Owners of boats and camper vans want to keep a 12 V battery charged away from shore power. They need a rigid solar panel that stays on a roof or deck all year, in salt air, rain and frost, and feeds a separate charge controller. Roof space between hatches is short, and one person lifts the panel into place. Some owners join several panels in series, and masts and roof boxes often shade part of one.

The panel sits on brackets that leave at least 20 mm of air behind it. The brackets are 700 mm apart along its length and can slide across it. They take M6 or M8 bolts, tightened with a socket.

It is a mid-priced product, made at 20,000 a year. The maker assembles electrical equipment, with saws, drills, presses, ovens and soldering benches. It buys castings, mouldings, sheet metal, extrusions, rubber, film, glass, turned parts and catalogue electrical parts from outside.

| Need | Target or limit |
|---|---|
| Power at 1000 W/m², 25 °C | at least 100 W |
| Voltage at full power, cells at 75 °C | at least 15 V |
| Outline, with everything on the back | at most 600 x 1200 x 40 mm |
| Mass with leads | at most 7 kg |
| Wind, pressing or lifting | 2400 Pa, no lasting bend |
| Leads | two, at least 800 mm, one male and one female PV connector to IEC 62852, 4 mm pin |
| Series system | insulated for 1000 V DC; exposed metal earthed at one point |
| One cell in full shade | no damage; current from panels in series still passes |
| Sealing of electrical enclosures | IP67 |
| Air and surface temperature | -40 to +85 °C |
| Life outdoors | 20 years |

# The design

## What the roof and the battery ask

Wind sets the structure: 2400 Pa on about 0.58 m² is 1390 N, either way. The battery sets the voltage. A silicon cell gives about 0.62 V at full power and loses about 1.8 mV per kelvin, so the hot limit of 15 V fixes the number of cells in series.

## How many cells, and which

I take 125 mm cells at 127 mm pitch.

| Layout | Result |
|---|---|
| 4 x 7 | 17.2 V at 25 °C, 14.7 V at 75 °C: too low |
| **4 x 8** | 19.7 V at 25 °C, 16.8 V at 75 °C, 545 x 1060 mm |
| 4 x 9 | fits, but adds 0.48 kg of glass for power nobody asked for |
| 5 x 7 | 672 mm wide: too wide |

A cell with its corners cut has 155 cm². At 20% efficiency, usual for cells with front contacts, 32 of them give 99 W before losses. Back-contact cells give 3.75 W each. With 3% of the light lost in the front and 0.15 V in the copper, the panel gives 19.7 V x 5.87 A, just over 115 W.

## Glass, and its weight

A plastic-fronted flexible panel would be far lighter, but it needs a roof under it against wind, and its front scratches and clouds. Twenty years on open brackets calls for glass.

At 2.8 mm, the small-deflection plate formula gives 0.6 x 0.0024 x 540² / 2.8² = 54 MPa, moderate for tempered glass. The glass weighs 540 x 1055 x 2.8 mm x 2.5 g/cm³ = 4.0 kg, well over half the panel. Glass of 3.2 mm would bend less, at 41 MPa, and is easier to temper flat, but it adds 0.57 kg and would bring the panel to 7.49 kg.

Behind the glass come 0.45 mm of clear hot-melt film, the 0.15 mm cells, 0.6 mm of film and a 0.3 mm white backsheet: 4.3 mm in all.

## Copper behind the cells

The cells end 15 mm from the glass edge at the bottom, the closest place. A 12 mm ribbon beyond them would leave 3 mm to the edge, too little for 1000 V. So links, buses and lead-outs lie behind the end cells, on white insulating masks. The ribbons' section is 12 x 0.15 = 1.8 mm², or 3.3 A/mm² at 5.9 A. Mask, connector and ribbon stack to 0.45 mm, inside the 0.6 mm film.

Seven slit interconnects join the cells in each column. Between -40 and 85 °C each gap moves about 0.1 mm, because glass grows more than silicon. The slits are there to let the copper follow; that it does so for 20 years without cracking isn't shown, and needs a thermal cycling test.

## A shaded cell

Without a bypass, the other cells and panels drive a shaded cell backwards and heat it. Two 15 A diodes each span 16 cells, with a centre tap on the top link.

One diode per column would need taps from the bottom too. Even then, three good columns at 75 °C give 24 x 0.53 - 0.5 = 12.2 V, too low to charge a 12 V battery. Two diodes need only three terminals. The price is a higher reverse voltage on the shaded cell: with its neighbours near open circuit, 15 x 0.72 + 0.5 = 11.3 V, against 5.5 V with a diode per column.

## Frame and corners

One extruded section serves all four sides: a 9.5 mm face, a 5.1 mm groove for the laminate and its silicone, a hollow web and a 28 mm rear flange, 2.4 mm thick. The slots are 9 x 14 mm, 10.5 mm from the web to their middle, which leaves room for a socket.

A long rail carries 0.65 N/mm on supports 700 mm apart with 180 mm overhangs. Its bending moment is 0.65 x (700²/8 - 180²/2) = 29,300 N·mm. On a section modulus of about 970 mm³ that is 30 MPa.

Corner screws would need ports in the section and would put steel into aluminium where salt collects. Instead, a ribbed key slides into each pair of chambers, and the wall is punched 1 mm into a notch in each leg. This clamps the joint and is meant to break through the anodising onto the bare key, so that one earth hole on either long rail serves the frame. Drain holes empty the chambers and the troughs behind the backsheet.

## The box on the back

The box bonds to the backsheet near the top. Its floor is open, so potting reaches the backsheet's slits and covers all live metal by 5 mm. The lid stays removable. It has a lip seal, a hooded vent and four latches that only a thin screwdriver can reach. The hood ends 33.9 mm behind the frame's face, inside the 35 mm depth.

## Materials and processes at 20,000 a year

| Pieces | Material | Process, and what it asks |
|---|---|---|
| Rails | 6063-T6, anodised | extrude, mitre, drill or mill; walls within 2 to 1, holes from one side |
| Corner keys | 6063-T6, bare | extrude and saw; one constant section |
| Interconnects, connectors, terminals | tinned copper | stamp; flat, slits wider than the metal is thick |
| Links, buses, lead-outs | tinned copper | cut from ribbon; one width |
| Masks, gap shields | polyester film | die-cut |
| Backsheet | PET | die-cut oversize, trimmed after laminating |
| Encapsulant films | clear TPU | cut oversize, melted under vacuum, trimmed |
| Box | flame-retardant PBT, 30% glass | injection mould; mostly 1° draft, one slide for the glands |
| Lid | flame-retardant PC | injection mould; mostly 1° draft |
| Gasket | silicone | compression mould; no undercut |
| Edge seal, box bond, potting | silicone | dispense and cure |

Bought: glass, cells, diodes, vent membrane, M12 glands and their washers, 4 mm² solar cable and PV connectors.

Laminating needs a vacuum, and the leads' cores a spot welder. The brief lists neither among the maker's equipment, so the maker must be asked whether to buy them or send the work out.

## Order of assembly

1. Solder connectors and lead-outs to links and buses on the bench.
2. Lay the cells face down in a jig. Add shields and masks, then solder on the interconnects and the ribbon sets.
3. Stack glass, front film, circuit, rear film and backsheet, with the lead-outs' tails drawn through and taped flat. Laminate and trim.
4. Fill the grooves with silicone. Push on the long rails, then the short rails with their keys, and crimp.
5. Solder diodes to terminals, stake them into the box, and fit glands and leads.
6. Bond the box over the raised tails; fold, solder and pot.
7. Tape the leads to the back, snap on the lid and test.

## Check against the brief

| Target | Verdict |
|---|---|
| 100 W | met by calculation: 115 W |
| 15 V hot | met by calculation: 16.8 V |
| 600 x 1200 x 40 mm | met: 545 x 1060 x 35 mm |
| 7 kg | not shown: glass 3.99 + frame 1.45 + films 0.96 + cells and copper 0.22 + box 0.16 + leads 0.14 = 6.92 kg as drawn, but glass 0.1 mm too thick adds 0.14 kg and makes it 7.06 kg; the glass order must cap the thickness at 2.85 mm, and a panel must be weighed |
| 2400 Pa | to be tested: by calculation 54 MPa in the glass, and 95 MPa in the flange at the bolts, which yields at about 170 |
| Brackets and bolts | met: slots 700 mm apart, 506 mm across |
| Leads | met: about 900 mm, one connector of each kind |
| 1000 V, earthing | 15 mm to the glass edge at the closest cells; insulation and bonding to be tested |
| Shaded cell | to be tested: the diodes are rated 15 A for about 6 A, but they and the shaded cell heat up; first, the makers' data must show that the diodes bear 141 °C and a cell 11.3 V in reverse |
| IP67, salt air, -40 to +85 °C, 20 years | to be tested, with the diodes hot, see below |
| Middle price | not costed; to be worked out before release |

Weak spots:

- **Flange at the bolts.** Lifting wind puts 347 N on each bolt, 10.5 mm from the web. If 40 mm of the 2.4 mm flange shares it, the stress is 347 x 10.5 / (40 x 2.4² / 6) = 95 MPa. A 1.8 mm flange would save 0.13 kg, but at 169 MPa, about yield, a panel could tear off a roof. Washers up to 18 mm across fit beside the web and shorten the lever; the test must include them.
- **Glass deflection.** The same plate theory gives up to 15 mm at the middle, so the box can move behind the flange in a gale. Its hood then stands at most 33.9 + 15 - 35 = 14 mm behind the flange, within the 20 mm of air.
- **Half shade.** One half gives about 9 V. That helps a series string, but a single panel then can't charge a 12 V battery through a step-down controller. This stays open: the buyer must be asked whether a step-up controller will do; if not, the circuit must change.
- **Diode heat.** With both conducting on an 85 °C panel, I estimate 121 °C at the terminals and 141 °C at the junctions. That is close to where polycarbonate softens, and the bridges under the terminals carry live metal. So the box is flame-retardant PBT with 30% glass, which stays stiff at 141 °C, at a higher price. It must be a grade that resists hot, damp air, which the parts list doesn't call for yet. The lid is polycarbonate, because its latches must bend and it carries nothing live. The test must include the bridges and the latches.
- **Repair.** Lid, gasket, vent and connectors can be changed. The laminate and the potted parts can't. Whether one failed diode may scrap a panel is a question for the buyer, not yet answered.
- **Unplugging.** The panel has no switch, so the installer must fit a breaker, which is opened first.

Release waits until these points are settled and a panel is costed, weighed and tested.

design.py (build123d, millimetres) builds the pieces and their assembly, and ends with product, the parts list, where each made piece names the folder of its shop programs. Its other words: bodies: what moves as one, the first standing still; joins: how the copies of a body hold; order: each copy with the way it comes from, and how far; stands: false if it is held, hung or bolted down; mounted: what a wall, door or bench holds; set: formed after fitting; in_place: wound, tied or threaded where it sits; carries: the load of its use; yearly: how many are made in a year; spec: the ratings, loads, sizes and flows of such a product; harnesses: wires and cables with their ends, holds and runs, cut to length.

FILE: design.py
"""Framed 115 W solar panel: 32 back-contact cells in series, two bypass diodes, two leads."""
from math import radians, tan

from build123d import *


# Pieces are drawn as they lie on the lay-up table, glass down: x across, y up the panel, z toward the back.

# Frame
WIDTH, HEIGHT, FACE = 545, 1060, 9.5
DEPTH, WALL, WEB, FLANGE, FLANGE_T, RAIL_R = 35, 1.2, 9, 28, 2.4, 0.4  # the rails' section
SLOT_L, SLOT_W, SLOT_IN, SLOT_SPAN = 14, 9, 19.5, 700  # for four M8 or M6 bolts at 506 x 700, with room for a socket
HOLE_D, DRAIN_IN, TROUGH_DRAIN = 4, 60, 11.5  # earth and drain holes
KEY_LEG, KEY_BACK, KEY_GRIP, KEY_PLAY, KEY_CHAMFER, KEY_HEAD = 38, 3.2, 0.08, 0.4, 1, 11  # corner keys
RIBS, RIB_PITCH, RIB_LAND = 3, 4.5, 1.4  # the keys' ribs
CRIMP, CRIMP_L, CRIMP_H, CRIMP_AT = 1, 2.5, 12, 31  # the chamber's wall is punched into a notch in the key's head

# Laminate
COLUMNS, ROWS, CELL, CELL_CORNER, PITCH = 4, 8, 125, 9, 127
MARGIN = 17.5  # from the panel's bottom edge to the cells
GLASS_T, FRONT_T, CELL_T, REAR_T, BACK_T = 2.8, 0.45, 0.15, 0.6, 0.3  # front and rear: the encapsulant
EDGE_IN, BED = 2.5, 0.4  # the laminate's edge under the lip; silicone on each face
TRIM = 8  # the films overhang the glass all round until they are laminated

# Circuit: all copper lies behind the cells, so that nothing live is within 15 of the laminate's edge
FOIL_T, PAD_PITCH, TAB_W, TAB_LAP = 0.15, 38, 4, 6  # tabs on the cells' pads
BONE_W, WAIST_W, SHOULDER, SLIT_W, SLIT_L, SLIT_AT = 7, 2.5, 11, 0.7, 7, 5  # interconnects
SHIELD_W, SHIELD_T, SHIELD_WEB, NOTCH_W = 9, 0.05, 3, 5  # the film under their spines; the solder under their tabs is as thick
RIBBON_W, RIBBON_R = 12, 1  # as thin as the foil: 3.3 A/mm2 at 5.9 A
LINK_IN, BUS_IN = 26, 42  # from the cells' edge to the middle of the links and of the output buses
LEAD_DROP, LEAD_FOLD, LEAD_SLIT = 54, 8, 3  # lead-outs
MASK_T, MASK_LAP = 0.15, 8  # the masks between cells and ribbons, and how far they reach beyond the copper

# Junction box
BOX_W, BOX_L, BOX_H, BOX_R, BOX_WALL, POTTING_H = 74, 70, 23, 5, 2, 16
SOLE_W, BOND_T, FOOT_D, LEAD_Y = 5, 1, 2.5, 25  # the sole round the open floor; where the lead-outs rise
DRAFT, SHUT_OFF, PLAY, RIB_T, ROOT_R = 1, 5, 0.2, 1.2, 0.5
COLLAR, SEAT_H, LEAD_IN, LEAD_IN_ANGLE = 1.6, 5.5, 1.2, 20  # the gasket's seat
SEAL_GAP, GASKET_H, GASKET_T, STRETCH = 2.6, 5.2, 1.2, 0.3  # between spigot and seat; the gasket's band
LIP_T, LIP_Z, LIP_H, SQUEEZE = 0.9, -2.5, 1.1, 0.6  # its lip, and how far the seat bends it in
LATCH_W, LATCH_L, LATCH_T, LATCH_SPAN, LATCH_LEAN = 8, 12, 1.6, 44, 3
BARB, BARB_L, BARB_PLAY, EAR_SLOT, EAR_H, TOOL_SLOT = 0.8, 3, 0.3, 9, 20, 3.5
PRY_W, PRY_H, PRY_L = 8, 1.2, 4  # a notch for a screwdriver on each side
VENT_W, VENT_L, VENT_MOUTH, VENT_D, VENT_T = 3, 4, 0.8, 10, 0.3
POLE_PITCH, TERMINAL_T, TERMINAL_R = 22, 0.76, 0.7
TERMINAL = [(18, -25, 1), (10, 1, 12), (3, 12, 17), (RIBBON_W, 17, 23.5)]  # width, from, to: cooling plate, diode seat, neck, tongue
BRIDGE_T, PEG_Y, PEG_D, PEG_HOLE, STAKE_D, STAKE_H = 2.4, (-13, -2.5), 2, 2.25, 3.6, 0.9
DIODE_Y, DIODE_Z, DIODE_SPAN, DIODE_BEND, DIODE_HOLE = 7, 5.2, 18, 2, 1.5
GLAND_D, GLAND_PITCH, GLAND_Z, BOSS_D, BOSS_L = 12, 1.5, 9.5, 17, 6  # M12 x 1.5, IEC 60423

# Bought parts and leads
DIODE_D, DIODE_WIRE, DIODE_LEG, GLAND_L, GLAND_SEAL = 9.1, 1.3, 4, 22, 1
CABLE_D, CORE_D, CORE_LAP, PLUG_D, PLUG_L = 5.7, 2.6, 8, 18.8, 36
PLUG_X, PLUG_Y, TAPE_X, TAPE_Y = 50, -405, 200, (5, -345)  # the leads are taped to the back until it is installed

# Levels behind the frame's face
GLASS_Z = WALL + BED
CELL_Z = GLASS_Z + GLASS_T + FRONT_T
MASK_Z = CELL_Z + CELL_T
FOIL_Z = MASK_Z + MASK_T
SHEET_Z = MASK_Z + REAR_T
BACK_Z = SHEET_Z + BACK_T
SHELF_Z = BACK_Z + BED
CHAMBER_W, CHAMBER_H = WEB - 2 * WALL, DEPTH - FLANGE_T - SHELF_Z - WALL

# Places, from the panel's middle
PANE_W, PANE_H = WIDTH - 2 * EDGE_IN, HEIGHT - 2 * EDGE_IN
COLUMN_X = [(i - (COLUMNS - 1) / 2) * PITCH for i in range(COLUMNS)]
ROW_Y = [MARGIN + (CELL - HEIGHT) / 2 + j * PITCH for j in range(ROWS)]
FOOT_Y, HEAD_Y = ROW_Y[0] - CELL / 2, ROW_Y[-1] + CELL / 2
COMB_L = 2 * PAD_PITCH + TAB_W
LINK_L = PITCH + COMB_L
BUS_FROM, BUS_TO = POLE_PITCH - RIBBON_W / 2, COLUMN_X[-1] + COMB_L / 2
POLES = (-POLE_PITCH, 0, POLE_PITCH)  # minus, centre tap, plus
RISE_Y = HEAD_Y - LEAD_DROP
BOX_Y, BOX_Z = RISE_Y - LEAD_Y, BACK_Z + BOND_T
TERMINAL_Z, WELD_Y = GLAND_Z - CORE_D / 2, TERMINAL[0][1]  # a lead runs straight from its gland onto its terminal
BRIDGE_H = TERMINAL_Z - TERMINAL_T
DIODE_HOLES = [(side * (POLE_PITCH - DIODE_SPAN) / 2, DIODE_Y) for side in (-1, 1)]
RIM_W, RIM_L = BOX_W + 2 * COLLAR, BOX_L + 2 * COLLAR
LATCH_X = RIM_W / 2 + ROOT_R + LATCH_T
BARB_X = LATCH_X + LATCH_L * tan(radians(LATCH_LEAN))
CATCH_H, SPIGOT_IN = LATCH_L - BARB_PLAY, BOX_WALL + SEAL_GAP
GLAND_Y = -BOX_L / 2 - BOSS_L
GAP, SHIELD_L = PITCH - CELL, CELL - 2 * CELL_CORNER
MASK_L, TOP_MASK_W, BOTTOM_MASK_W = 2 * (BUS_TO + MASK_LAP), LEAD_DROP + MASK_LAP - TAB_LAP, LINK_IN + RIBBON_W / 2 + MASK_LAP - TAB_LAP

FOOT, HEAD = Pos(0, FOOT_Y), Pos(0, HEAD_Y) * Rot(Z=180)  # at the strings' ends, with y inward
CELLS = [Pos(x, y, CELL_Z) * Rot(Z=180 * (i % 2)) for i, x in enumerate(COLUMN_X) for y in ROW_Y]  # the strings run down and up in turn
GAPS = [Pos(x, y + PITCH / 2, MASK_Z) for x in COLUMN_X for y in ROW_Y[:-1]]
BONES = [gap * Pos(Z=SHIELD_T) for gap in GAPS]
TOP_MASK, BOTTOM_MASK = HEAD * Pos(0, TAB_LAP + TOP_MASK_W / 2, MASK_Z), FOOT * Pos(0, TAB_LAP + BOTTOM_MASK_W / 2, MASK_Z)
ENDS = [Pos(x, 0, FOIL_Z) * end for end, columns in ((FOOT, COLUMN_X), (HEAD, COLUMN_X[1:-1])) for x in columns]
OUTPUTS = [Pos(x, 0, FOIL_Z) * HEAD for x in (COLUMN_X[0], COLUMN_X[-1])]
RISES = [Pos(x, 0, FOIL_Z) * HEAD for x in POLES]
LINKS = [end * Pos(x, LINK_IN, FOIL_Z + FOIL_T) for end, x in ((FOOT, -PITCH), (FOOT, PITCH), (HEAD, 0))]
BUSES = [Pos(side * (BUS_FROM + BUS_TO) / 2, HEAD_Y - BUS_IN, FOIL_Z + FOIL_T) for side in (-1, 1)]
ON_BACK = Pos(0, BOX_Y, BOX_Z)  # the box; its terminals and diodes are placed from there
TERMINALS = [Pos(x, 0, BRIDGE_H) for x in POLES]
DIODES = [Pos(side * POLE_PITCH / 2, DIODE_Y, DIODE_Z) for side in (-1, 1)]

UP = (Align.CENTER, Align.CENTER, Align.MIN)
FROM_EDGE = (Align.CENTER, Align.MIN)


def plate(outline, thickness):
    with BuildPart() as part:
        extrude(outline, thickness)
    return part.part


# ---------------------------------------------------------------- frame

def rail_section():
    """Inward from the outer edge, and back from the face: lip, groove, chamber, flange."""
    with BuildSketch() as section:
        Polygon((0, 0), (FACE, 0), (FACE, WALL), (WALL, WALL), (WALL, SHELF_Z), (WEB, SHELF_Z),
                (WEB, DEPTH - FLANGE_T), (FLANGE, DEPTH - FLANGE_T), (FLANGE, DEPTH), (0, DEPTH), align=None)
        with Locations((WEB / 2, SHELF_Z + WALL)):
            Rectangle(CHAMBER_W, CHAMBER_H, align=FROM_EDGE, mode=Mode.SUBTRACT)
        fillet(section.vertices(), RAIL_R)
    return section.sketch


def drain_holes(length):
    """Near each end, one for the chamber and one for the trough between backsheet and flange."""
    return [(side * (length / 2 - DRAIN_IN), y) for side in (-1, 1) for y in (WEB / 2, TROUGH_DRAIN)]


def make_rail(length):
    section = Plane.YZ * rail_section()
    with BuildPart() as rail:
        extrude(section, length / 2, both=True)
        for side in (-1, 1):  # mitres
            split(bisect_by=Plane((side * length / 2, 0, 0), z_dir=(-side, -1, 0)))
        with BuildSketch(Plane.XY.offset(DEPTH)):
            with Locations(drain_holes(length)):
                Circle(HOLE_D / 2)
        extrude(amount=-FLANGE_T, mode=Mode.SUBTRACT)
    return rail.part


def make_slotted_rail():
    blank = make_rail(HEIGHT)
    with BuildPart() as rail:
        add(blank)
        with BuildSketch(Plane.XY.offset(DEPTH)):
            with Locations((0, SLOT_IN)):
                Circle(HOLE_D / 2)  # earth
                with GridLocations(SLOT_SPAN, 0, 2, 1):
                    SlotOverall(SLOT_L, SLOT_W)
        extrude(amount=-FLANGE_T, mode=Mode.SUBTRACT)
    return rail.part


def crimped(blank, length):
    """With the mitres pressed shut, the wall is punched down onto the floor and flanks of each key's notch.
    That takes up the extrusions' play, clamps the key against the outer wall, and bonds it for earthing."""
    with BuildPart() as rail:
        add(blank)
        for y, mode in ((WEB - WALL, Mode.ADD), (WEB, Mode.SUBTRACT)):
            with BuildSketch(Plane.XY.offset(SHELF_Z + WALL + CHAMBER_H / 2)):
                with Locations((0, y - CRIMP / 2)), GridLocations(length - 2 * (WALL + CRIMP_AT), 0, 2, 1):
                    Trapezoid(CRIMP_L + 2 * CRIMP, CRIMP, 45, rotation=180)
            extrude(amount=CRIMP_H / 2, both=True, mode=mode)
    return rail.part


def make_short_rail():
    return crimped(make_rail(WIDTH), WIDTH)


def make_long_rail():
    return crimped(make_slotted_rail(), HEIGHT)


def key_section():
    """An L. Each leg has a head that slides in freely and is notched for the crimp, and thin ribs, raked at 45 degrees, that bend on entry."""
    head, crest, notch = CHAMBER_W - KEY_PLAY, CHAMBER_W + KEY_GRIP, CHAMBER_W - CRIMP + KEY_GRIP
    floor, mouth, rake = CRIMP_L / 2, CRIMP_L / 2 + head - notch, crest - KEY_BACK
    leg = [(KEY_CHAMFER, 0), (KEY_LEG - 3 * KEY_CHAMFER, 0), (KEY_LEG, KEY_CHAMFER), (KEY_LEG, KEY_BACK), (KEY_LEG - head + KEY_BACK, head),
           (CRIMP_AT + mouth, head), (CRIMP_AT + floor, notch), (CRIMP_AT - floor, notch), (CRIMP_AT - mouth, head),
           (KEY_LEG - KEY_HEAD, head), (KEY_LEG - KEY_HEAD, KEY_BACK)]
    for i in range(RIBS):
        foot = KEY_LEG - KEY_HEAD - RIB_LAND - i * RIB_PITCH
        leg += [(foot, KEY_BACK), (foot - rake, crest), (foot - rake - RIB_LAND, crest), (foot - RIB_LAND, KEY_BACK)]
    leg.append((KEY_LEG - KEY_HEAD - (RIBS + 1) * RIB_PITCH, KEY_BACK))
    with BuildSketch() as section:
        Polygon(*leg, *[(y, x) for x, y in reversed(leg)], align=None)
        fillet(section.vertices(), RAIL_R)
    return section.sketch


def make_corner_key():
    return plate(key_section(), CHAMBER_H - KEY_PLAY)


def make_edge_sealant():
    with BuildPart() as seal:
        for z, thickness, reach in ((0, BED, FACE), (BED, BACK_Z - GLASS_Z, EDGE_IN), (BACK_Z - WALL, BED, WEB)):
            with BuildSketch(Plane.XY.offset(z)):
                Rectangle(WIDTH - 2 * WALL, HEIGHT - 2 * WALL)
                Rectangle(WIDTH - 2 * reach, HEIGHT - 2 * reach, mode=Mode.SUBTRACT)
            extrude(amount=thickness)
        faces = seal.faces().sort_by(Axis.Z)
        fillet(faces[0].outer_wire().edges() + faces[-1].outer_wire().edges(), RAIL_R)
    return seal.part


# ---------------------------------------------------------------- circuit

def cell_outline():
    with BuildSketch() as outline:
        Rectangle(CELL, CELL)
        chamfer(outline.vertices(), CELL_CORNER)
    return outline.sketch


def make_cell():
    """On its back, three plus pads lie along the lower edge and three minus pads along the upper."""
    return plate(cell_outline(), CELL_T)


def bone_outline():
    """Three tabs to each cell, on a spine with two waists; the slits between the outer tabs run out through the ends."""
    tip, tab, body, waist, slit = GAP / 2 + TAB_LAP, TAB_W / 2, BONE_W / 2, WAIST_W / 2, SLIT_W / 2
    with BuildSketch() as outline:
        Polygon((0, 0), (PAD_PITCH - SLIT_L, 0), (PAD_PITCH - SLIT_L, slit), (COMB_L / 2, slit), (COMB_L / 2, tip),
                (PAD_PITCH - tab, tip), (PAD_PITCH - tab, body), (PAD_PITCH - SHOULDER, body), (PAD_PITCH / 2, waist),
                (SHOULDER, body), (tab, body), (tab, tip), (0, tip), align=None)
        mirror(about=Plane.YZ)
        mirror(about=Plane.XZ)
    return outline.sketch


SLITS = [(0, 0, 2 * SLIT_L)]  # x, y, length: three staggered rows relieve heat strain
SLITS += [(side * x, y, SLIT_L) for side in (-1, 1) for x in (SLIT_AT, PAD_PITCH - SLIT_AT) for y in (-BONE_W / 4, BONE_W / 4)]


def make_interconnect():
    outline = bone_outline()
    with BuildPart() as bone:
        with BuildSketch() as flat:
            add(outline)
            fillet(flat.vertices(), FOIL_T)
            for x, y, length in SLITS:
                with Locations((x, y)):
                    SlotOverall(length, SLIT_W, mode=Mode.SUBTRACT)
        extrude(amount=FOIL_T)
    return bone.part


def comb_outline(reach):
    """Three tabs from the last cell's pads inward to a spine under the ribbon; their free length takes up heat strain."""
    with BuildSketch() as outline:
        with Locations((0, reach)):
            Rectangle(COMB_L, TAB_W)
        with GridLocations(PAD_PITCH, 0, 3, 1):
            Rectangle(TAB_W, reach, align=FROM_EDGE)
    return outline.sketch


def make_end_connector():
    return plate(comb_outline(LINK_IN), FOIL_T)


def make_output_connector():
    return plate(comb_outline(BUS_IN), FOIL_T)


def make_string_link():
    return plate(Rectangle(LINK_L, RIBBON_W), FOIL_T)


def make_output_bus():
    return plate(Rectangle(BUS_TO - BUS_FROM, RIBBON_W), FOIL_T)


def make_ribbon(reach):
    """A lead-out. It is laminated with its tail taped flat on the backsheet; then the tail is raised, and folded onto its terminal."""
    start, top = (reach - RIBBON_W / 2, FOIL_T / 2), BOX_Z + TERMINAL_Z - FOIL_Z + FOIL_T / 2
    with BuildPart() as ribbon:
        with BuildLine(Plane.YZ) as line:
            FilletPolyline(start, (LEAD_DROP, FOIL_T / 2), (LEAD_DROP, top), (LEAD_DROP + LEAD_FOLD, top), radius=RIBBON_R)
        with BuildSketch(Plane((0, *start), x_dir=(1, 0, 0), z_dir=(0, 1, 0))):
            Rectangle(RIBBON_W, FOIL_T)
        sweep(path=line.line)
    return ribbon.part


def make_lead_out():
    return make_ribbon(BUS_IN)


def make_centre_lead_out():
    return make_ribbon(LINK_IN)


def lead_outs():
    return [place * make_ribbon(reach) for place, reach in zip(RISES, (BUS_IN, LINK_IN, BUS_IN))]


# ---------------------------------------------------------------- laminate

def make_glass():
    return plate(Rectangle(PANE_W, PANE_H), GLASS_T)


def make_top_mask():
    return plate(Rectangle(MASK_L, TOP_MASK_W), MASK_T)


def make_bottom_mask():
    return plate(Rectangle(MASK_L, BOTTOM_MASK_W), MASK_T)


def shield_outline():
    """Hides an interconnect and keeps its spine off the cells' rear fingers; notched at the pads."""
    with BuildSketch() as outline:
        Rectangle(SHIELD_L, SHIELD_W)
        with GridLocations(PAD_PITCH, SHIELD_WEB + SHIELD_W, 3, 2):
            Rectangle(NOTCH_W, SHIELD_W, mode=Mode.SUBTRACT)
    return outline.sketch


def make_gap_shield():
    return plate(shield_outline(), SHIELD_T)


def lead_slits():
    with BuildSketch() as slits:
        with Locations([(x, RISE_Y) for x in POLES]):
            SlotCenterToCenter(RIBBON_W, LEAD_SLIT)
    return slits.sketch


def make_backsheet():
    return plate(Rectangle(PANE_W, PANE_H) - lead_slits(), BACK_T)


def make_front_encapsulant():
    return plate(Rectangle(PANE_W, PANE_H), FRONT_T)


def solder_spots():
    """The solder between a cell's six pads and their tabs."""
    with BuildPart() as solder:
        with Locations((0, 0, CELL_T)), GridLocations(PAD_PITCH, CELL - TAB_LAP, 3, 2):
            Box(TAB_W, TAB_LAP, MASK_T, align=UP)
    return solder.part


def make_rear_encapsulant():
    """As laminated: it has melted round the circuit, closed on the lead-outs and fused with the front film."""
    embedded = [(make_cell(), CELLS), (make_gap_shield(), GAPS), (make_top_mask(), [TOP_MASK]), (make_bottom_mask(), [BOTTOM_MASK]),
                (make_end_connector(), ENDS), (make_output_connector(), OUTPUTS), (make_string_link(), LINKS), (make_output_bus(), BUSES),
                (make_interconnect(), BONES), (solder_spots(), CELLS)]
    circuit = lead_outs() + [place * part for part, places in embedded for place in places]
    with BuildPart() as film:
        Box(PANE_W, PANE_H, SHEET_Z - CELL_Z, align=UP)
        with Locations((0, 0, -CELL_Z)):
            add(circuit, mode=Mode.SUBTRACT)
    return film.part


# ---------------------------------------------------------------- junction box

def tub_outline(inset=0, mode=Mode.ADD):
    return RectangleRounded(BOX_W - 2 * inset, BOX_L - 2 * inset, max(BOX_R - inset, RIB_T), mode=mode)


def rim_outline(inset=0):
    return tub_outline(inset - COLLAR)


def box_feet():
    with BuildPart() as feet:
        with BuildSketch():
            with GridLocations(BOX_W - SOLE_W, BOX_L - 4 * SOLE_W, 2, 2):
                Circle(FOOT_D / 2)
        extrude(amount=-BOND_T, taper=SHUT_OFF)
    return feet.part


def make_box_bond():
    """A bead under the sole, open to the air on both sides while it cures; the box's feet set its thickness."""
    feet = box_feet()
    with BuildPart() as bond:
        with BuildSketch():
            tub_outline()
            tub_outline(SOLE_W, Mode.SUBTRACT)
        extrude(amount=-BOND_T)
        add(feet, mode=Mode.SUBTRACT)
    return bond.part


def box_room():
    """The tub's inside with its open floor, the gasket's seat with its lead-in, and the two pry notches."""
    rim = Plane.XY.offset(BOX_H)
    with BuildPart() as room:
        with BuildSketch(Plane.XY.offset(BOX_WALL)):
            tub_outline(BOX_WALL)
        extrude(amount=BOX_H - BOX_WALL, taper=-DRAFT)
        fillet(room.faces().sort_by(Axis.Z)[0].edges(), BOX_WALL / 2)
        with BuildSketch():
            tub_outline(SOLE_W)
        extrude(amount=BOX_WALL, taper=-DRAFT)
        for inset, depth, taper in ((BOX_WALL, SEAT_H, DRAFT), (BOX_WALL - LEAD_IN * tan(radians(LEAD_IN_ANGLE)), 2 * LEAD_IN, LEAD_IN_ANGLE)):
            with BuildSketch(rim):
                rim_outline(inset)
            extrude(amount=-depth, taper=taper)
        with BuildSketch(rim):
            with GridLocations(RIM_W + PRY_W, 0, 2, 1):
                RectangleRounded(PRY_W, PRY_W, ROOT_R)
        extrude(amount=-PRY_H, taper=SHUT_OFF)
    return room.part


def make_junction_box(gland_bore=GLAND_D, staked=True):
    room, feet = box_room(), box_feet()
    rim, catch, ears, bridge = (Plane.XY.offset(z) for z in (BOX_H, BOX_H - CATCH_H, BOX_H - EAR_H, BRIDGE_H))
    gland_face = Plane((0, GLAND_Y, GLAND_Z), x_dir=(1, 0, 0), z_dir=(0, 1, 0))
    pocket = BARB_X + BARB + BARB_PLAY
    with BuildPart() as box:
        # four ears shroud the lid's latches; each barb catches under a step inside, where only a 3 mm screwdriver reaches it
        with BuildSketch(ears):
            with GridLocations(0, LATCH_SPAN, 1, 2):
                RectangleRounded(2 * (pocket + LATCH_T), EAR_SLOT + 2 * LATCH_T, LATCH_T)
        extrude(amount=EAR_H, taper=-DRAFT)
        for reach, width, depth, taper in ((BARB_X + PLAY / 2, EAR_SLOT, CATCH_H, DRAFT), (pocket, EAR_SLOT, CATCH_H - EAR_H, -DRAFT),
                                           (pocket + 2 * LATCH_T, TOOL_SLOT, CATCH_H - EAR_H, -DRAFT)):
            with BuildSketch(catch):
                with GridLocations(0, LATCH_SPAN, 1, 2):
                    RectangleRounded(2 * reach, width, ROOT_R)
            extrude(amount=depth, taper=taper, mode=Mode.SUBTRACT)
        # tub, collar, a ledge under each pry notch, and gland bosses
        with BuildSketch():
            tub_outline()
        extrude(amount=BOX_H, taper=-DRAFT)
        with BuildSketch(rim):
            rim_outline()
        extrude(amount=-SEAT_H - BOX_WALL, taper=DRAFT)
        with BuildSketch(rim):
            RectangleRounded(RIM_W + 2 * PRY_L, PRY_W + 2 * BOX_WALL, RIB_T)
        extrude(amount=-PRY_H - BOX_WALL, taper=DRAFT)
        with BuildSketch(gland_face):
            with GridLocations(2 * POLE_PITCH, 0, 2, 1):
                Circle(BOSS_D / 2)
        extrude(amount=BOSS_L + BOX_WALL / 2, taper=-DRAFT)
        add(room, mode=Mode.SUBTRACT)
        add(feet)
        # two bridges across the open floor; a peg on each is staked over every terminal
        with BuildSketch(bridge):
            with Locations([(0, y) for y in PEG_Y]):
                Rectangle(BOX_W - BOX_WALL, BRIDGE_T)
        extrude(amount=-BRIDGE_H, taper=-DRAFT / 2)
        with Locations([(x, y, BRIDGE_H) for x in POLES for y in PEG_Y]):
            Cylinder(PEG_D / 2, TERMINAL_T, align=UP)
            with Locations((0, 0, TERMINAL_T)):
                across = STAKE_D if staked else PEG_D
                Cylinder(across / 2, STAKE_H * (STAKE_D / across) ** 2, align=UP)
        # gland threads
        with BuildSketch(gland_face):
            with GridLocations(2 * POLE_PITCH, 0, 2, 1):
                Circle(gland_bore / 2)
        extrude(amount=BOSS_L + 2 * BOX_WALL, mode=Mode.SUBTRACT)
    return box.part


def vent_way():
    with BuildPart() as way:
        with BuildSketch():
            Rectangle(VENT_W, VENT_L)
        extrude(amount=BOX_WALL + VENT_MOUTH, taper=SHUT_OFF)
    return way.part


def make_lid():
    tip, vent = -LATCH_L - BARB_L, vent_way()
    with BuildPart() as lid:
        # four tapered latches; the barbs face outward and lead in at 28 degrees
        with BuildSketch(Plane.XZ.offset(LATCH_SPAN / 2)):
            Polygon((LATCH_X - LATCH_T, 0), (BARB_X - 1.1, tip), (BARB_X - 0.5, tip), (BARB_X + BARB - 0.05, -LATCH_L - 0.6),
                    (BARB_X + BARB, -LATCH_L), (BARB_X, -LATCH_L), (LATCH_X, 0), align=None)
        extrude(amount=LATCH_W / 2, both=True)
        draft(lid.faces().filter_by(Plane.XZ), Plane.XY, -DRAFT)
        mirror(about=Plane.XZ)
        mirror(about=Plane.YZ)
        # plate, with a lug over each latch and each pry notch
        with BuildSketch():
            rim_outline()
            Rectangle(RIM_W + 2 * PRY_L, PRY_W + 2 * BOX_WALL)
            with GridLocations(0, LATCH_SPAN, 1, 2):
                Rectangle(2 * LATCH_X, LATCH_W)
        extrude(amount=BOX_WALL, taper=LATCH_LEAN)
        fillet(lid.faces().sort_by(Axis.Z)[-1].edges(), ROOT_R)
        underside = lid.edges().filter_by(Axis.Y).filter_by_position(Axis.Z, -PLAY, PLAY)
        fillet([edge for edge in underside if abs(abs(edge.center().X) - LATCH_X + LATCH_T) < PLAY], ROOT_R)
        # spigot, which carries the gasket
        for inset, taper, mode in ((SPIGOT_IN, DRAFT, Mode.ADD), (SPIGOT_IN + RIB_T, -DRAFT, Mode.SUBTRACT)):
            with BuildSketch():
                rim_outline(inset)
            extrude(amount=-SEAT_H, taper=taper, mode=mode)
        ceiling = lid.faces().filter_by(Plane.XY).group_by(Axis.Z)[-2].sort_by(SortBy.AREA)[-1]
        fillet(ceiling.outer_wire().edges(), ROOT_R)
        # the air over the potting breathes through a membrane; a hood keeps probes and jets off it
        with BuildSketch(Plane.XY.offset(BOX_WALL)):
            Rectangle(VENT_W + 2 * RIB_T, VENT_L - 4 * PLAY)
        extrude(amount=VENT_MOUTH + RIB_T, taper=SHUT_OFF)
        add(vent, mode=Mode.SUBTRACT)
    return lid.part


def make_gasket():
    """A lip seal, drawn free. Its band is stretched onto the spigot and bears on the lid; the lip trails as it enters, and water presses it shut."""
    tip, root = SEAL_GAP + SQUEEZE, LIP_Z - LIP_H
    path = rim_outline(SPIGOT_IN).wire()
    with BuildPart() as gasket:
        with BuildSketch(Plane.XZ):
            with Locations((RIM_W / 2 - SPIGOT_IN - STRETCH, 0)):
                Polygon((0, 0), (0, -GASKET_H), (GASKET_T + LIP_T / 2, -GASKET_H), (tip, LIP_Z), (tip - LIP_T, LIP_Z),
                        (GASKET_T + LIP_T / 2, root), (GASKET_T, root), (GASKET_T, 0), align=None)
        sweep(path=path)
    return gasket.part


def terminal_outline():
    """The plate spreads the diodes' heat into the potting; the neck keeps the soldering iron's heat on the tongue."""
    with BuildSketch() as outline:
        for width, start, end in TERMINAL:
            with Locations((0, start)):
                Rectangle(width, end - start, align=FROM_EDGE)
    return outline.sketch


def make_terminal():
    outline = terminal_outline()
    with BuildPart() as terminal:
        extrude(outline, TERMINAL_T)
        fillet(terminal.edges().filter_by(Axis.Z), TERMINAL_R)
        with Locations([(0, y) for y in PEG_Y]):
            Hole(PEG_HOLE / 2)
        with Locations(DIODE_HOLES):
            Hole(DIODE_HOLE / 2)
    return terminal.part


def make_potting():
    """Filled two-part silicone, 0.6 W/mK: it seals the backsheet's slits, stands 5 over all live metal, and cools the diodes."""
    inside = [make_junction_box(), make_box_bond(), *[place * make_terminal() for place in TERMINALS],
              *[place * make_diode() for place in DIODES], *[ON_BACK.inverse() * ribbon for ribbon in lead_outs()]]
    slits = Pos(0, -BOX_Y, -BOND_T) * lead_slits()
    with BuildPart() as potting:
        with BuildSketch(Plane.XY.offset(-BOND_T)):
            tub_outline(RIB_T)
        extrude(amount=BOND_T + POTTING_H)
        extrude(slits, -BACK_T)
        for part in inside:
            add(part, mode=Mode.SUBTRACT)
        with Locations([(x, WELD_Y, GLAND_Z) for x in POLES[::2]]):  # the leads, and their bare cores on the terminals
            Cylinder(CABLE_D / 2, WELD_Y - GLAND_Y, rotation=(90, 0, 0), align=UP, mode=Mode.SUBTRACT)
            Box(CORE_D, CORE_D, CORE_LAP, rotation=(-90, 0, 0), align=UP, mode=Mode.SUBTRACT)
    return potting.solids().sort_by(SortBy.VOLUME)[-1]


# ---------------------------------------------------------------- bought parts

def make_gland_washer():
    with BuildPart() as washer:
        Cylinder(16 / 2, GLAND_SEAL, align=UP)
        Hole(GLAND_D / 2)
    return washer.part


def make_vent():
    return plate(Circle(VENT_D / 2), VENT_T)


def make_diode():
    """Its leads are formed to stand in the terminals' holes; the bends take up heat strain."""
    half = DIODE_SPAN / 2
    with BuildPart() as diode:
        Cylinder(DIODE_D / 2, DIODE_D, rotation=(0, 90, 0))
        chamfer(diode.edges().sort_by(Axis.X)[-1], 1)  # the cathode's end
        with BuildLine(Plane.XZ) as wire:
            FilletPolyline((-half, DIODE_LEG), (-half, 0), (half, 0), (half, DIODE_LEG), radius=DIODE_BEND)
        with BuildSketch(Plane((-half, 0, DIODE_LEG))):
            Circle(DIODE_WIRE / 2)
        sweep(path=wire.line)
    return diode.part


def make_gland():
    # body, sleeve and nut as one, tightened on the cable
    with BuildPart() as gland:
        with Locations((0, 0, 5.5)):
            Cylinder(8.4, GLAND_L - 5.5, align=UP)
        fillet(gland.edges().sort_by(Axis.Z)[-1], 3)
        with BuildSketch():
            RegularPolygon(7.5, 6, major_radius=False)
        extrude(amount=3.5)
        Cylinder(GLAND_D / 2, 16)
        Hole(CABLE_D / 2)
    return gland.part


def make_plug_body():
    """Shoulder at z = 0, cable nut below."""
    with BuildPart() as body:
        with Locations((0, 0, -PLUG_L)):
            Cylinder(PLUG_D / 2, 18, align=UP)
            fillet(body.edges().sort_by(Axis.Z)[0], 4)
            with PolarLocations(PLUG_D / 2 + 0.5, 8):
                Cylinder(1.5, 15, align=UP, mode=Mode.SUBTRACT)
        with Locations((0, 0, -18)):
            Cylinder(7, 4, align=UP)
        with Locations((0, 0, -14)):
            Cylinder(PLUG_D / 2, 14, align=UP)
    return body.part


def make_female_connector():
    """PV female, IEC 62852: barrel 8 x 22.5, step 9.2 x 4.5 with O-ring, two latch arms."""
    body = make_plug_body()
    with BuildPart() as plug:
        with BuildSketch(Plane.XZ):
            Polygon((6.6, 0), (7.9, 0), (7.9, 11), (8.6, 11), (7.7, 16), (7.1, 16), align=None)
            mirror(about=Plane.YZ)
        extrude(amount=1.8, both=True)
        add(body)
        Cylinder(8 / 2, 22.5, align=UP)
        Cylinder(9.2 / 2, 4.5, align=UP)
        with Locations((0, 0, 2.5)):
            Torus(4.3, 0.75)
        Cylinder(4 / 2, 22.5, align=UP, mode=Mode.SUBTRACT)
    return plug.part


def make_male_connector():
    """PV male, IEC 62852: sleeve 12, mouth 9.7 x 5, bore 8.1 x 23, pin 4."""
    body = make_plug_body()
    with BuildPart() as plug:
        add(body)
        Cylinder(12 / 2, 23, align=UP)
        with Locations((0, 0, 12.2)):  # a bridge for each latch arm
            Box(PLUG_D, 6.5, 4, align=UP)
            with GridLocations(14, 0, 2, 1):
                Box(2, 4, 4, align=UP, mode=Mode.SUBTRACT)
        Cylinder(8.1 / 2, 23, align=UP, mode=Mode.SUBTRACT)
        with Locations((0, 0, 18)):
            Cylinder(9.7 / 2, 5, align=UP, mode=Mode.SUBTRACT)
        Cylinder(4 / 2, 9.5, align=UP)
    return plug.part


# ---------------------------------------------------------------- assembly

PANEL = Plane((0, 0, HEIGHT / 2), x_dir=(-1, 0, 0), z_dir=(0, 1, 0)).location  # upright, glass to the front
BOX = PANEL * ON_BACK
PLUG_Z = BACK_Z + PLUG_D / 2


def level(z):
    return PANEL * Pos(Z=z)


def spot(frame, x, y, z):
    return list((frame * Pos(x, y, z)).position)


def copies(name, count):
    return [f"{name}-{i + 1}" for i in range(count)]


if __name__ == "__main__":
    long_rail, short_rail, key = make_long_rail(), make_short_rail(), make_corner_key()
    cell, bone, end, output = make_cell(), make_interconnect(), make_end_connector(), make_output_connector()
    link, bus, lead_out, shield = make_string_link(), make_output_bus(), make_lead_out(), make_gap_shield()
    terminal, diode, gland, gland_washer = make_terminal(), make_diode(), make_gland(), make_gland_washer()
    corners = [Pos(sx * (WIDTH / 2 - WALL), sy * (HEIGHT / 2 - WALL)) * Rot(Z=90 * i)
               for i, (sx, sy) in enumerate(((-1, -1), (1, -1), (1, 1), (-1, 1)))]
    assembly = Compound(children=[
        *[PANEL * Rot(Z=turn) * Pos(0, -WIDTH / 2) * long_rail for turn in (-90, 90)],  # Long rail
        *[PANEL * Rot(Z=turn) * Pos(0, -HEIGHT / 2) * short_rail for turn in (0, 180)],  # Short rail
        *[level(SHELF_Z + WALL + KEY_PLAY / 2) * place * key for place in corners],  # Corner key
        level(WALL) * make_edge_sealant(),  # Edge sealant-1
        level(GLASS_Z) * make_glass(),  # Glass-1
        level(CELL_Z - FRONT_T) * make_front_encapsulant(),  # Front encapsulant-1
        *[PANEL * place * cell for place in CELLS],  # Solar cell
        *[PANEL * place * shield for place in GAPS],  # Gap shield
        *[PANEL * place * bone for place in BONES],  # Interconnect
        PANEL * TOP_MASK * make_top_mask(),  # Top mask-1
        PANEL * BOTTOM_MASK * make_bottom_mask(),  # Bottom mask-1
        *[PANEL * place * end for place in ENDS],  # End connector
        *[PANEL * place * output for place in OUTPUTS],  # Output connector
        *[PANEL * place * lead_out for place in RISES[::2]],  # Lead out
        PANEL * RISES[1] * make_centre_lead_out(),  # Centre lead out-1
        *[PANEL * place * link for place in LINKS],  # String link
        *[PANEL * place * bus for place in BUSES],  # Output bus
        level(CELL_Z) * make_rear_encapsulant(),  # Rear encapsulant-1
        level(SHEET_Z) * make_backsheet(),  # Backsheet-1
        BOX * make_box_bond(),  # Box bond-1
        BOX * make_junction_box(),  # Junction box-1
        *[BOX * place * terminal for place in TERMINALS],  # Terminal
        *[BOX * place * diode for place in DIODES],  # Bypass diode
        *[BOX * Pos(x, GLAND_Y, GLAND_Z) * Rot(X=90) * gland_washer for x in POLES[::2]],  # Gland washer
        *[BOX * Pos(x, GLAND_Y - 0.8 * GLAND_SEAL, GLAND_Z) * Rot(X=90) * gland for x in POLES[::2]],  # Gland
        BOX * make_potting(),  # Potting-1
        BOX * Pos(Z=BOX_H) * make_gasket(),  # Gasket-1
        BOX * Pos(Z=BOX_H) * make_lid(),  # Lid-1
        BOX * Pos(Z=BOX_H - VENT_T) * make_vent(),  # Vent membrane-1
        PANEL * Pos(-PLUG_X, PLUG_Y - PLUG_L, PLUG_Z) * Rot(X=90) * make_male_connector(),  # Male connector-1
        PANEL * Pos(PLUG_X, PLUG_Y - PLUG_L, PLUG_Z) * Rot(X=90) * make_female_connector(),  # Female connector-1
    ])

BEHIND, DOWN = [0, 1, 0], [0, 0, -1]
ALL_CELLS = copies("Solar cell", len(CELLS))
RAILS = copies("Long rail", 2) + copies("Short rail", 2)
MASKS, SHIELDS = ["Top mask-1", "Bottom mask-1"], copies("Gap shield", len(BONES))
LEAD_OUTS = ["Lead out-1", "Centre lead out-1", "Lead out-2"]


def string(column):
    """A column's cells and interconnects, from the bottom up."""
    chain = [ALL_CELLS[column * ROWS]]
    for row in range(1, ROWS):
        chain += [f"Interconnect-{column * (ROWS - 1) + row}", ALL_CELLS[column * ROWS + row]]
    return chain


def chained(how, *chain):
    return [[a, b, how] for a, b in zip(chain, chain[1:])]


def lead(net, n, side, plug):
    """4 mm2 solar cable, about 900 long beyond its gland. Its core laps the terminal, and is spot-welded through the open floor."""
    x, cable_z = side * POLE_PITCH, BACK_Z + CABLE_D / 2
    return {
        "name": f"Lead {net}",
        "ends": {"core": {"on": f"Terminal-{2 + side}", "by": "weld", "at": spot(BOX, x, WELD_Y, GLAND_Z), "out": DOWN},
                 "plug": {"on": plug, "drawn": plug, "by": "MC4", "at": spot(PANEL, side * PLUG_X, PLUG_Y, PLUG_Z), "out": [0, 0, 1], "after": plug}},
        "after": f"Gland-{n}",
        "holds": {"gland": {"by": f"Gland-{n}", "at": spot(BOX, x, GLAND_Y - GLAND_L / 2, GLAND_Z), "along": DOWN},
                  "tape 1": {"by": "tape", "on": "Backsheet-1", "at": spot(PANEL, side * TAPE_X, TAPE_Y[0], cable_z), "along": DOWN, "after": "@box"},
                  "tape 2": {"by": "tape", "on": "Backsheet-1", "at": spot(PANEL, side * PLUG_X, TAPE_Y[1], cable_z), "along": DOWN, "after": "@box"}},
        "runs": [["core", 26, "gland", 436, "tape 1", 402, "tape 2", 61, "plug"]],
        "cables": [{"kind": "1x4 solar cable", "d": CABLE_D, "from": "core", "to": "plug", "cores": [[net, "1", "1", "black", 6.4]]}],
    }


TINNED = {"material": "copper ETP", "finish": "tin"}
WHITE_FILM = {"material": "polyester film", "finish": "white plastic"}
EVA = {"material": "TPU", "finish": "clear"}
RAIL = {"material": "aluminium 6063-T6", "finish": "#14100f anodised"}
SEALANT = {"material": "silicone", "finish": "black rubber"}
HOUSING = {"material": "PC V0", "finish": "black plastic"}

product = {
    "name": "Framed 115 W monocrystalline solar panel",
    "yearly": 20000,
    "pieces": {
        "Long rail": {"folder": "long_rail", "set": True, **RAIL},
        "Short rail": {"folder": "short_rail", "set": True, **RAIL},
        "Corner key": {"folder": "corner_key", "material": "aluminium 6063-T6", "finish": "aluminium"},
        "Edge sealant": {"folder": "edge_sealant", **SEALANT},
        "Glass": {"bought": f"tempered low-iron anti-reflective solar glass {PANE_W:g} x {PANE_H:g} x {GLASS_T}", "material": "glass", "finish": "clear", "grams": 3990},
        "Front encapsulant": {"folder": "front_encapsulant", **EVA},
        "Rear encapsulant": {"folder": "rear_encapsulant", "set": True, **EVA},
        "Top mask": {"folder": "top_mask", **WHITE_FILM},
        "Bottom mask": {"folder": "bottom_mask", **WHITE_FILM},
        "Gap shield": {"folder": "gap_shield", **WHITE_FILM},
        "Backsheet": {"folder": "backsheet", "material": "PET", "finish": "white plastic"},
        "Solar cell": {"bought": "back-contact monocrystalline solar cell 125 x 125, 0.62 V 6.05 A 3.75 W", "material": "crystal silicon",
                       "finish": "#1a1826 plastic", "grams": 5.5},
        "Interconnect": {"folder": "interconnect", **TINNED},
        "End connector": {"folder": "end_connector", **TINNED},
        "Output connector": {"folder": "output_connector", **TINNED},
        "String link": {"folder": "string_link", **TINNED},
        "Output bus": {"folder": "output_bus", **TINNED},
        "Lead out": {"folder": "lead_out", "set": True, **TINNED},
        "Centre lead out": {"folder": "centre_lead_out", "set": True, **TINNED},
        "Box bond": {"folder": "box_bond", **SEALANT},
        "Junction box": {"folder": "junction_box", "set": True, **HOUSING, "material": "PBT GF30 V0"},  # stays stiff beside hot diodes
        "Potting": {"folder": "potting", **SEALANT},
        "Lid": {"folder": "lid", **HOUSING},
        "Gasket": {"folder": "gasket", "material": "silicone", "finish": "red rubber"},
        "Vent membrane": {"bought": "self-adhesive ePTFE vent membrane 10 x 0.3, IP67", "material": "PTFE", "finish": "white plastic", "grams": 0.03},
        "Terminal": {"folder": "terminal", **TINNED},
        "Bypass diode": {"bought": "Schottky diode 15 A 45 V, axial R-6, formed leads", "finish": "black plastic", "grams": 2},
        "Gland": {"bought": "GLAND M12", "finish": "black plastic"},
        "Gland washer": {"bought": "sealing washer for M12 gland, 12 x 16 x 1", "material": "rubber EPDM", "finish": "black rubber", "grams": 0.1},
        "Male connector": {"bought": "PV connector, male, 4 mm, 1000 V 30 A, IP67", "material": "PC", "finish": "black plastic", "grams": 10},
        "Female connector": {"bought": "PV connector, female, 4 mm, 1000 V 30 A, IP67", "material": "PC", "finish": "black plastic", "grams": 10},
    },
    "bodies": {"panel": []},
    "joins": [
        # the series circuit, soft-soldered from minus to plus; then the centre tap and the diodes, cathodes toward plus
        *chained("solder", "Terminal-1", "Lead out-1", "Output bus-1", "Output connector-1", *string(0)[::-1],
                 "End connector-1", "String link-1", "End connector-2", *string(1),
                 "End connector-5", "String link-3", "End connector-6", *string(2)[::-1],
                 "End connector-3", "String link-2", "End connector-4", *string(3),
                 "Output connector-2", "Output bus-2", "Lead out-2", "Terminal-3"),
        *chained("solder", "String link-3", "Centre lead out-1", "Terminal-2"),
        *chained("solder", "Terminal-1", "Bypass diode-1", "Terminal-2", "Bypass diode-2", "Terminal-3"),
        *[["Junction box-1", copy, "stake"] for copy in copies("Terminal", 3)],
        *chained("glue", "Glass-1", "Front encapsulant-1", "Rear encapsulant-1", "Backsheet-1"),
        *[[copy, "Front encapsulant-1", "glue"] for copy in ALL_CELLS],
        *[[copy, "Rear encapsulant-1", "glue"] for copy in SHIELDS + MASKS],
        # the silicone goes on wet, and bonds as it cures
        *chained("glue", "Backsheet-1", "Box bond-1", "Junction box-1", "Potting-1", "Backsheet-1"),
        *[["Edge sealant-1", copy, "glue"] for copy in RAILS + ["Glass-1", "Backsheet-1"]],
        # the keys are pushed home, and the rails crimped into their notches
        *chained("crimp", "Long rail-1", "Corner key-1", "Short rail-1", "Corner key-2", "Long rail-2",
                 "Corner key-3", "Short rail-2", "Corner key-4", "Long rail-1"),
        ["Vent membrane-1", "Lid-1", "glue"],  # by its own ring of adhesive
        ["Gasket-1", "Lid-1", "press"],  # stretched onto the spigot
        ["Lid-1", "Junction box-1", "snap"],
    ],
    "harnesses": [lead("PV-", 1, -1, "Male connector-1"), lead("PV+", 2, 1, "Female connector-1")],
    "order": [
        {"group": "ribbons", "steps": [  # soldered on the bench, away from cells and films
            {"put": copies("End connector", len(ENDS)) + copies("Output connector", 2) + LEAD_OUTS},
            {"put": copies("String link", 3) + copies("Output bus", 2), "from": BEHIND, "travel": 20}]},
        {"group": "circuit", "steps": [  # face down in a jig
            {"put": ALL_CELLS},
            {"put": SHIELDS + MASKS, "from": BEHIND, "travel": 20},
            {"put": copies("Interconnect", len(BONES)), "from": BEHIND, "travel": 20},
            {"put": ["@ribbons"], "from": BEHIND, "travel": 20}]},
        {"put": ["Glass-1"]},
        {"put": ["Front encapsulant-1"], "from": BEHIND, "travel": 20},
        {"put": ["@circuit"], "from": BEHIND, "travel": 20},
        {"put": ["Rear encapsulant-1"], "from": BEHIND, "travel": 40},
        {"put": ["Backsheet-1"], "from": BEHIND, "travel": 40},  # the tails are drawn through and taped flat; the stack is laminated and trimmed
        {"put": ["Edge sealant-1"], "in_place": "poured"},  # run into the rails' grooves, and comes on wet with them
        {"put": ["Long rail-1"], "from": [1, 0, 0], "travel": 40},
        {"put": ["Long rail-2"], "from": [-1, 0, 0], "travel": 40},
        {"group": "bottom", "steps": [
            {"put": ["Short rail-1"]},
            {"put": ["Corner key-1"], "from": [1, 0, 0], "travel": 50},
            {"put": ["Corner key-2"], "from": [-1, 0, 0], "travel": 50}]},
        {"put": ["@bottom"], "from": DOWN, "travel": 50},
        {"group": "top", "steps": [
            {"put": ["Short rail-2"]},
            {"put": ["Corner key-3"], "from": [-1, 0, 0], "travel": 50},
            {"put": ["Corner key-4"], "from": [1, 0, 0], "travel": 50}]},
        {"put": ["@top"], "from": [0, 0, 1], "travel": 50},
        {"group": "contacts", "steps": [  # soldered in a jig, away from the plastic
            {"put": copies("Bypass diode", 2)},
            {"put": copies("Terminal", 3), "from": BEHIND, "travel": 20}]},
        {"group": "box", "steps": [
            {"put": ["Junction box-1"]},
            {"put": ["@contacts"], "from": BEHIND, "travel": 30},
            {"put": copies("Gland washer", 2), "from": DOWN, "travel": 20},
            {"put": copies("Gland", 2), "from": DOWN, "travel": 20}]},
        {"put": ["Box bond-1"], "in_place": "poured"},  # a wet bead, which the box spreads
        {"put": ["@box"], "from": BEHIND, "travel": 40},  # over the raised tails, which are then folded and soldered
        {"put": ["Potting-1"], "in_place": "poured"},  # with the panel face down
        {"put": ["Male connector-1", "Female connector-1"], "from": BEHIND, "travel": 40},
        {"group": "lid", "steps": [{"put": ["Lid-1"]}, {"put": ["Gasket-1", "Vent membrane-1"], "from": [0, -1, 0], "travel": 20}]},
        {"put": ["@lid"], "from": BEHIND, "travel": 30},
    ],
    "stands": False,
    "mounted": ["Long rail-1", "Long rail-2"],
    "carries": [{"on": ["Glass-1"], "newtons": 1390, "way": way} for way in (BEHIND, [0, -1, 0])],  # 2400 Pa of wind, pressing or lifting
    # at full power, with 3% of the light lost in the front and 0.15 V in the copper
    # ip of box and connectors; the installer fits a 15 A fuse and earths a long rail
    "spec": {"size": [WIDTH, DEPTH, HEIGHT], "grams": 6920, "ip": 67, "use": "outdoor, vehicle", "celsius": [-40, 85],
             "volts": 19.6, "amps": 5.9, "watts": 115, "open_circuit_volts": 23.1, "system_volts": 1000, "ka": 0.0064,
             "mates": [["Male connector-1", "PV male"], ["Female connector-1", "PV female"],
                       *[[rail, f"holes {SLOT_SPAN}"] for rail in RAILS[:2]], *[[gland, "gland M12"] for gland in copies("Gland", 2)]]},
}
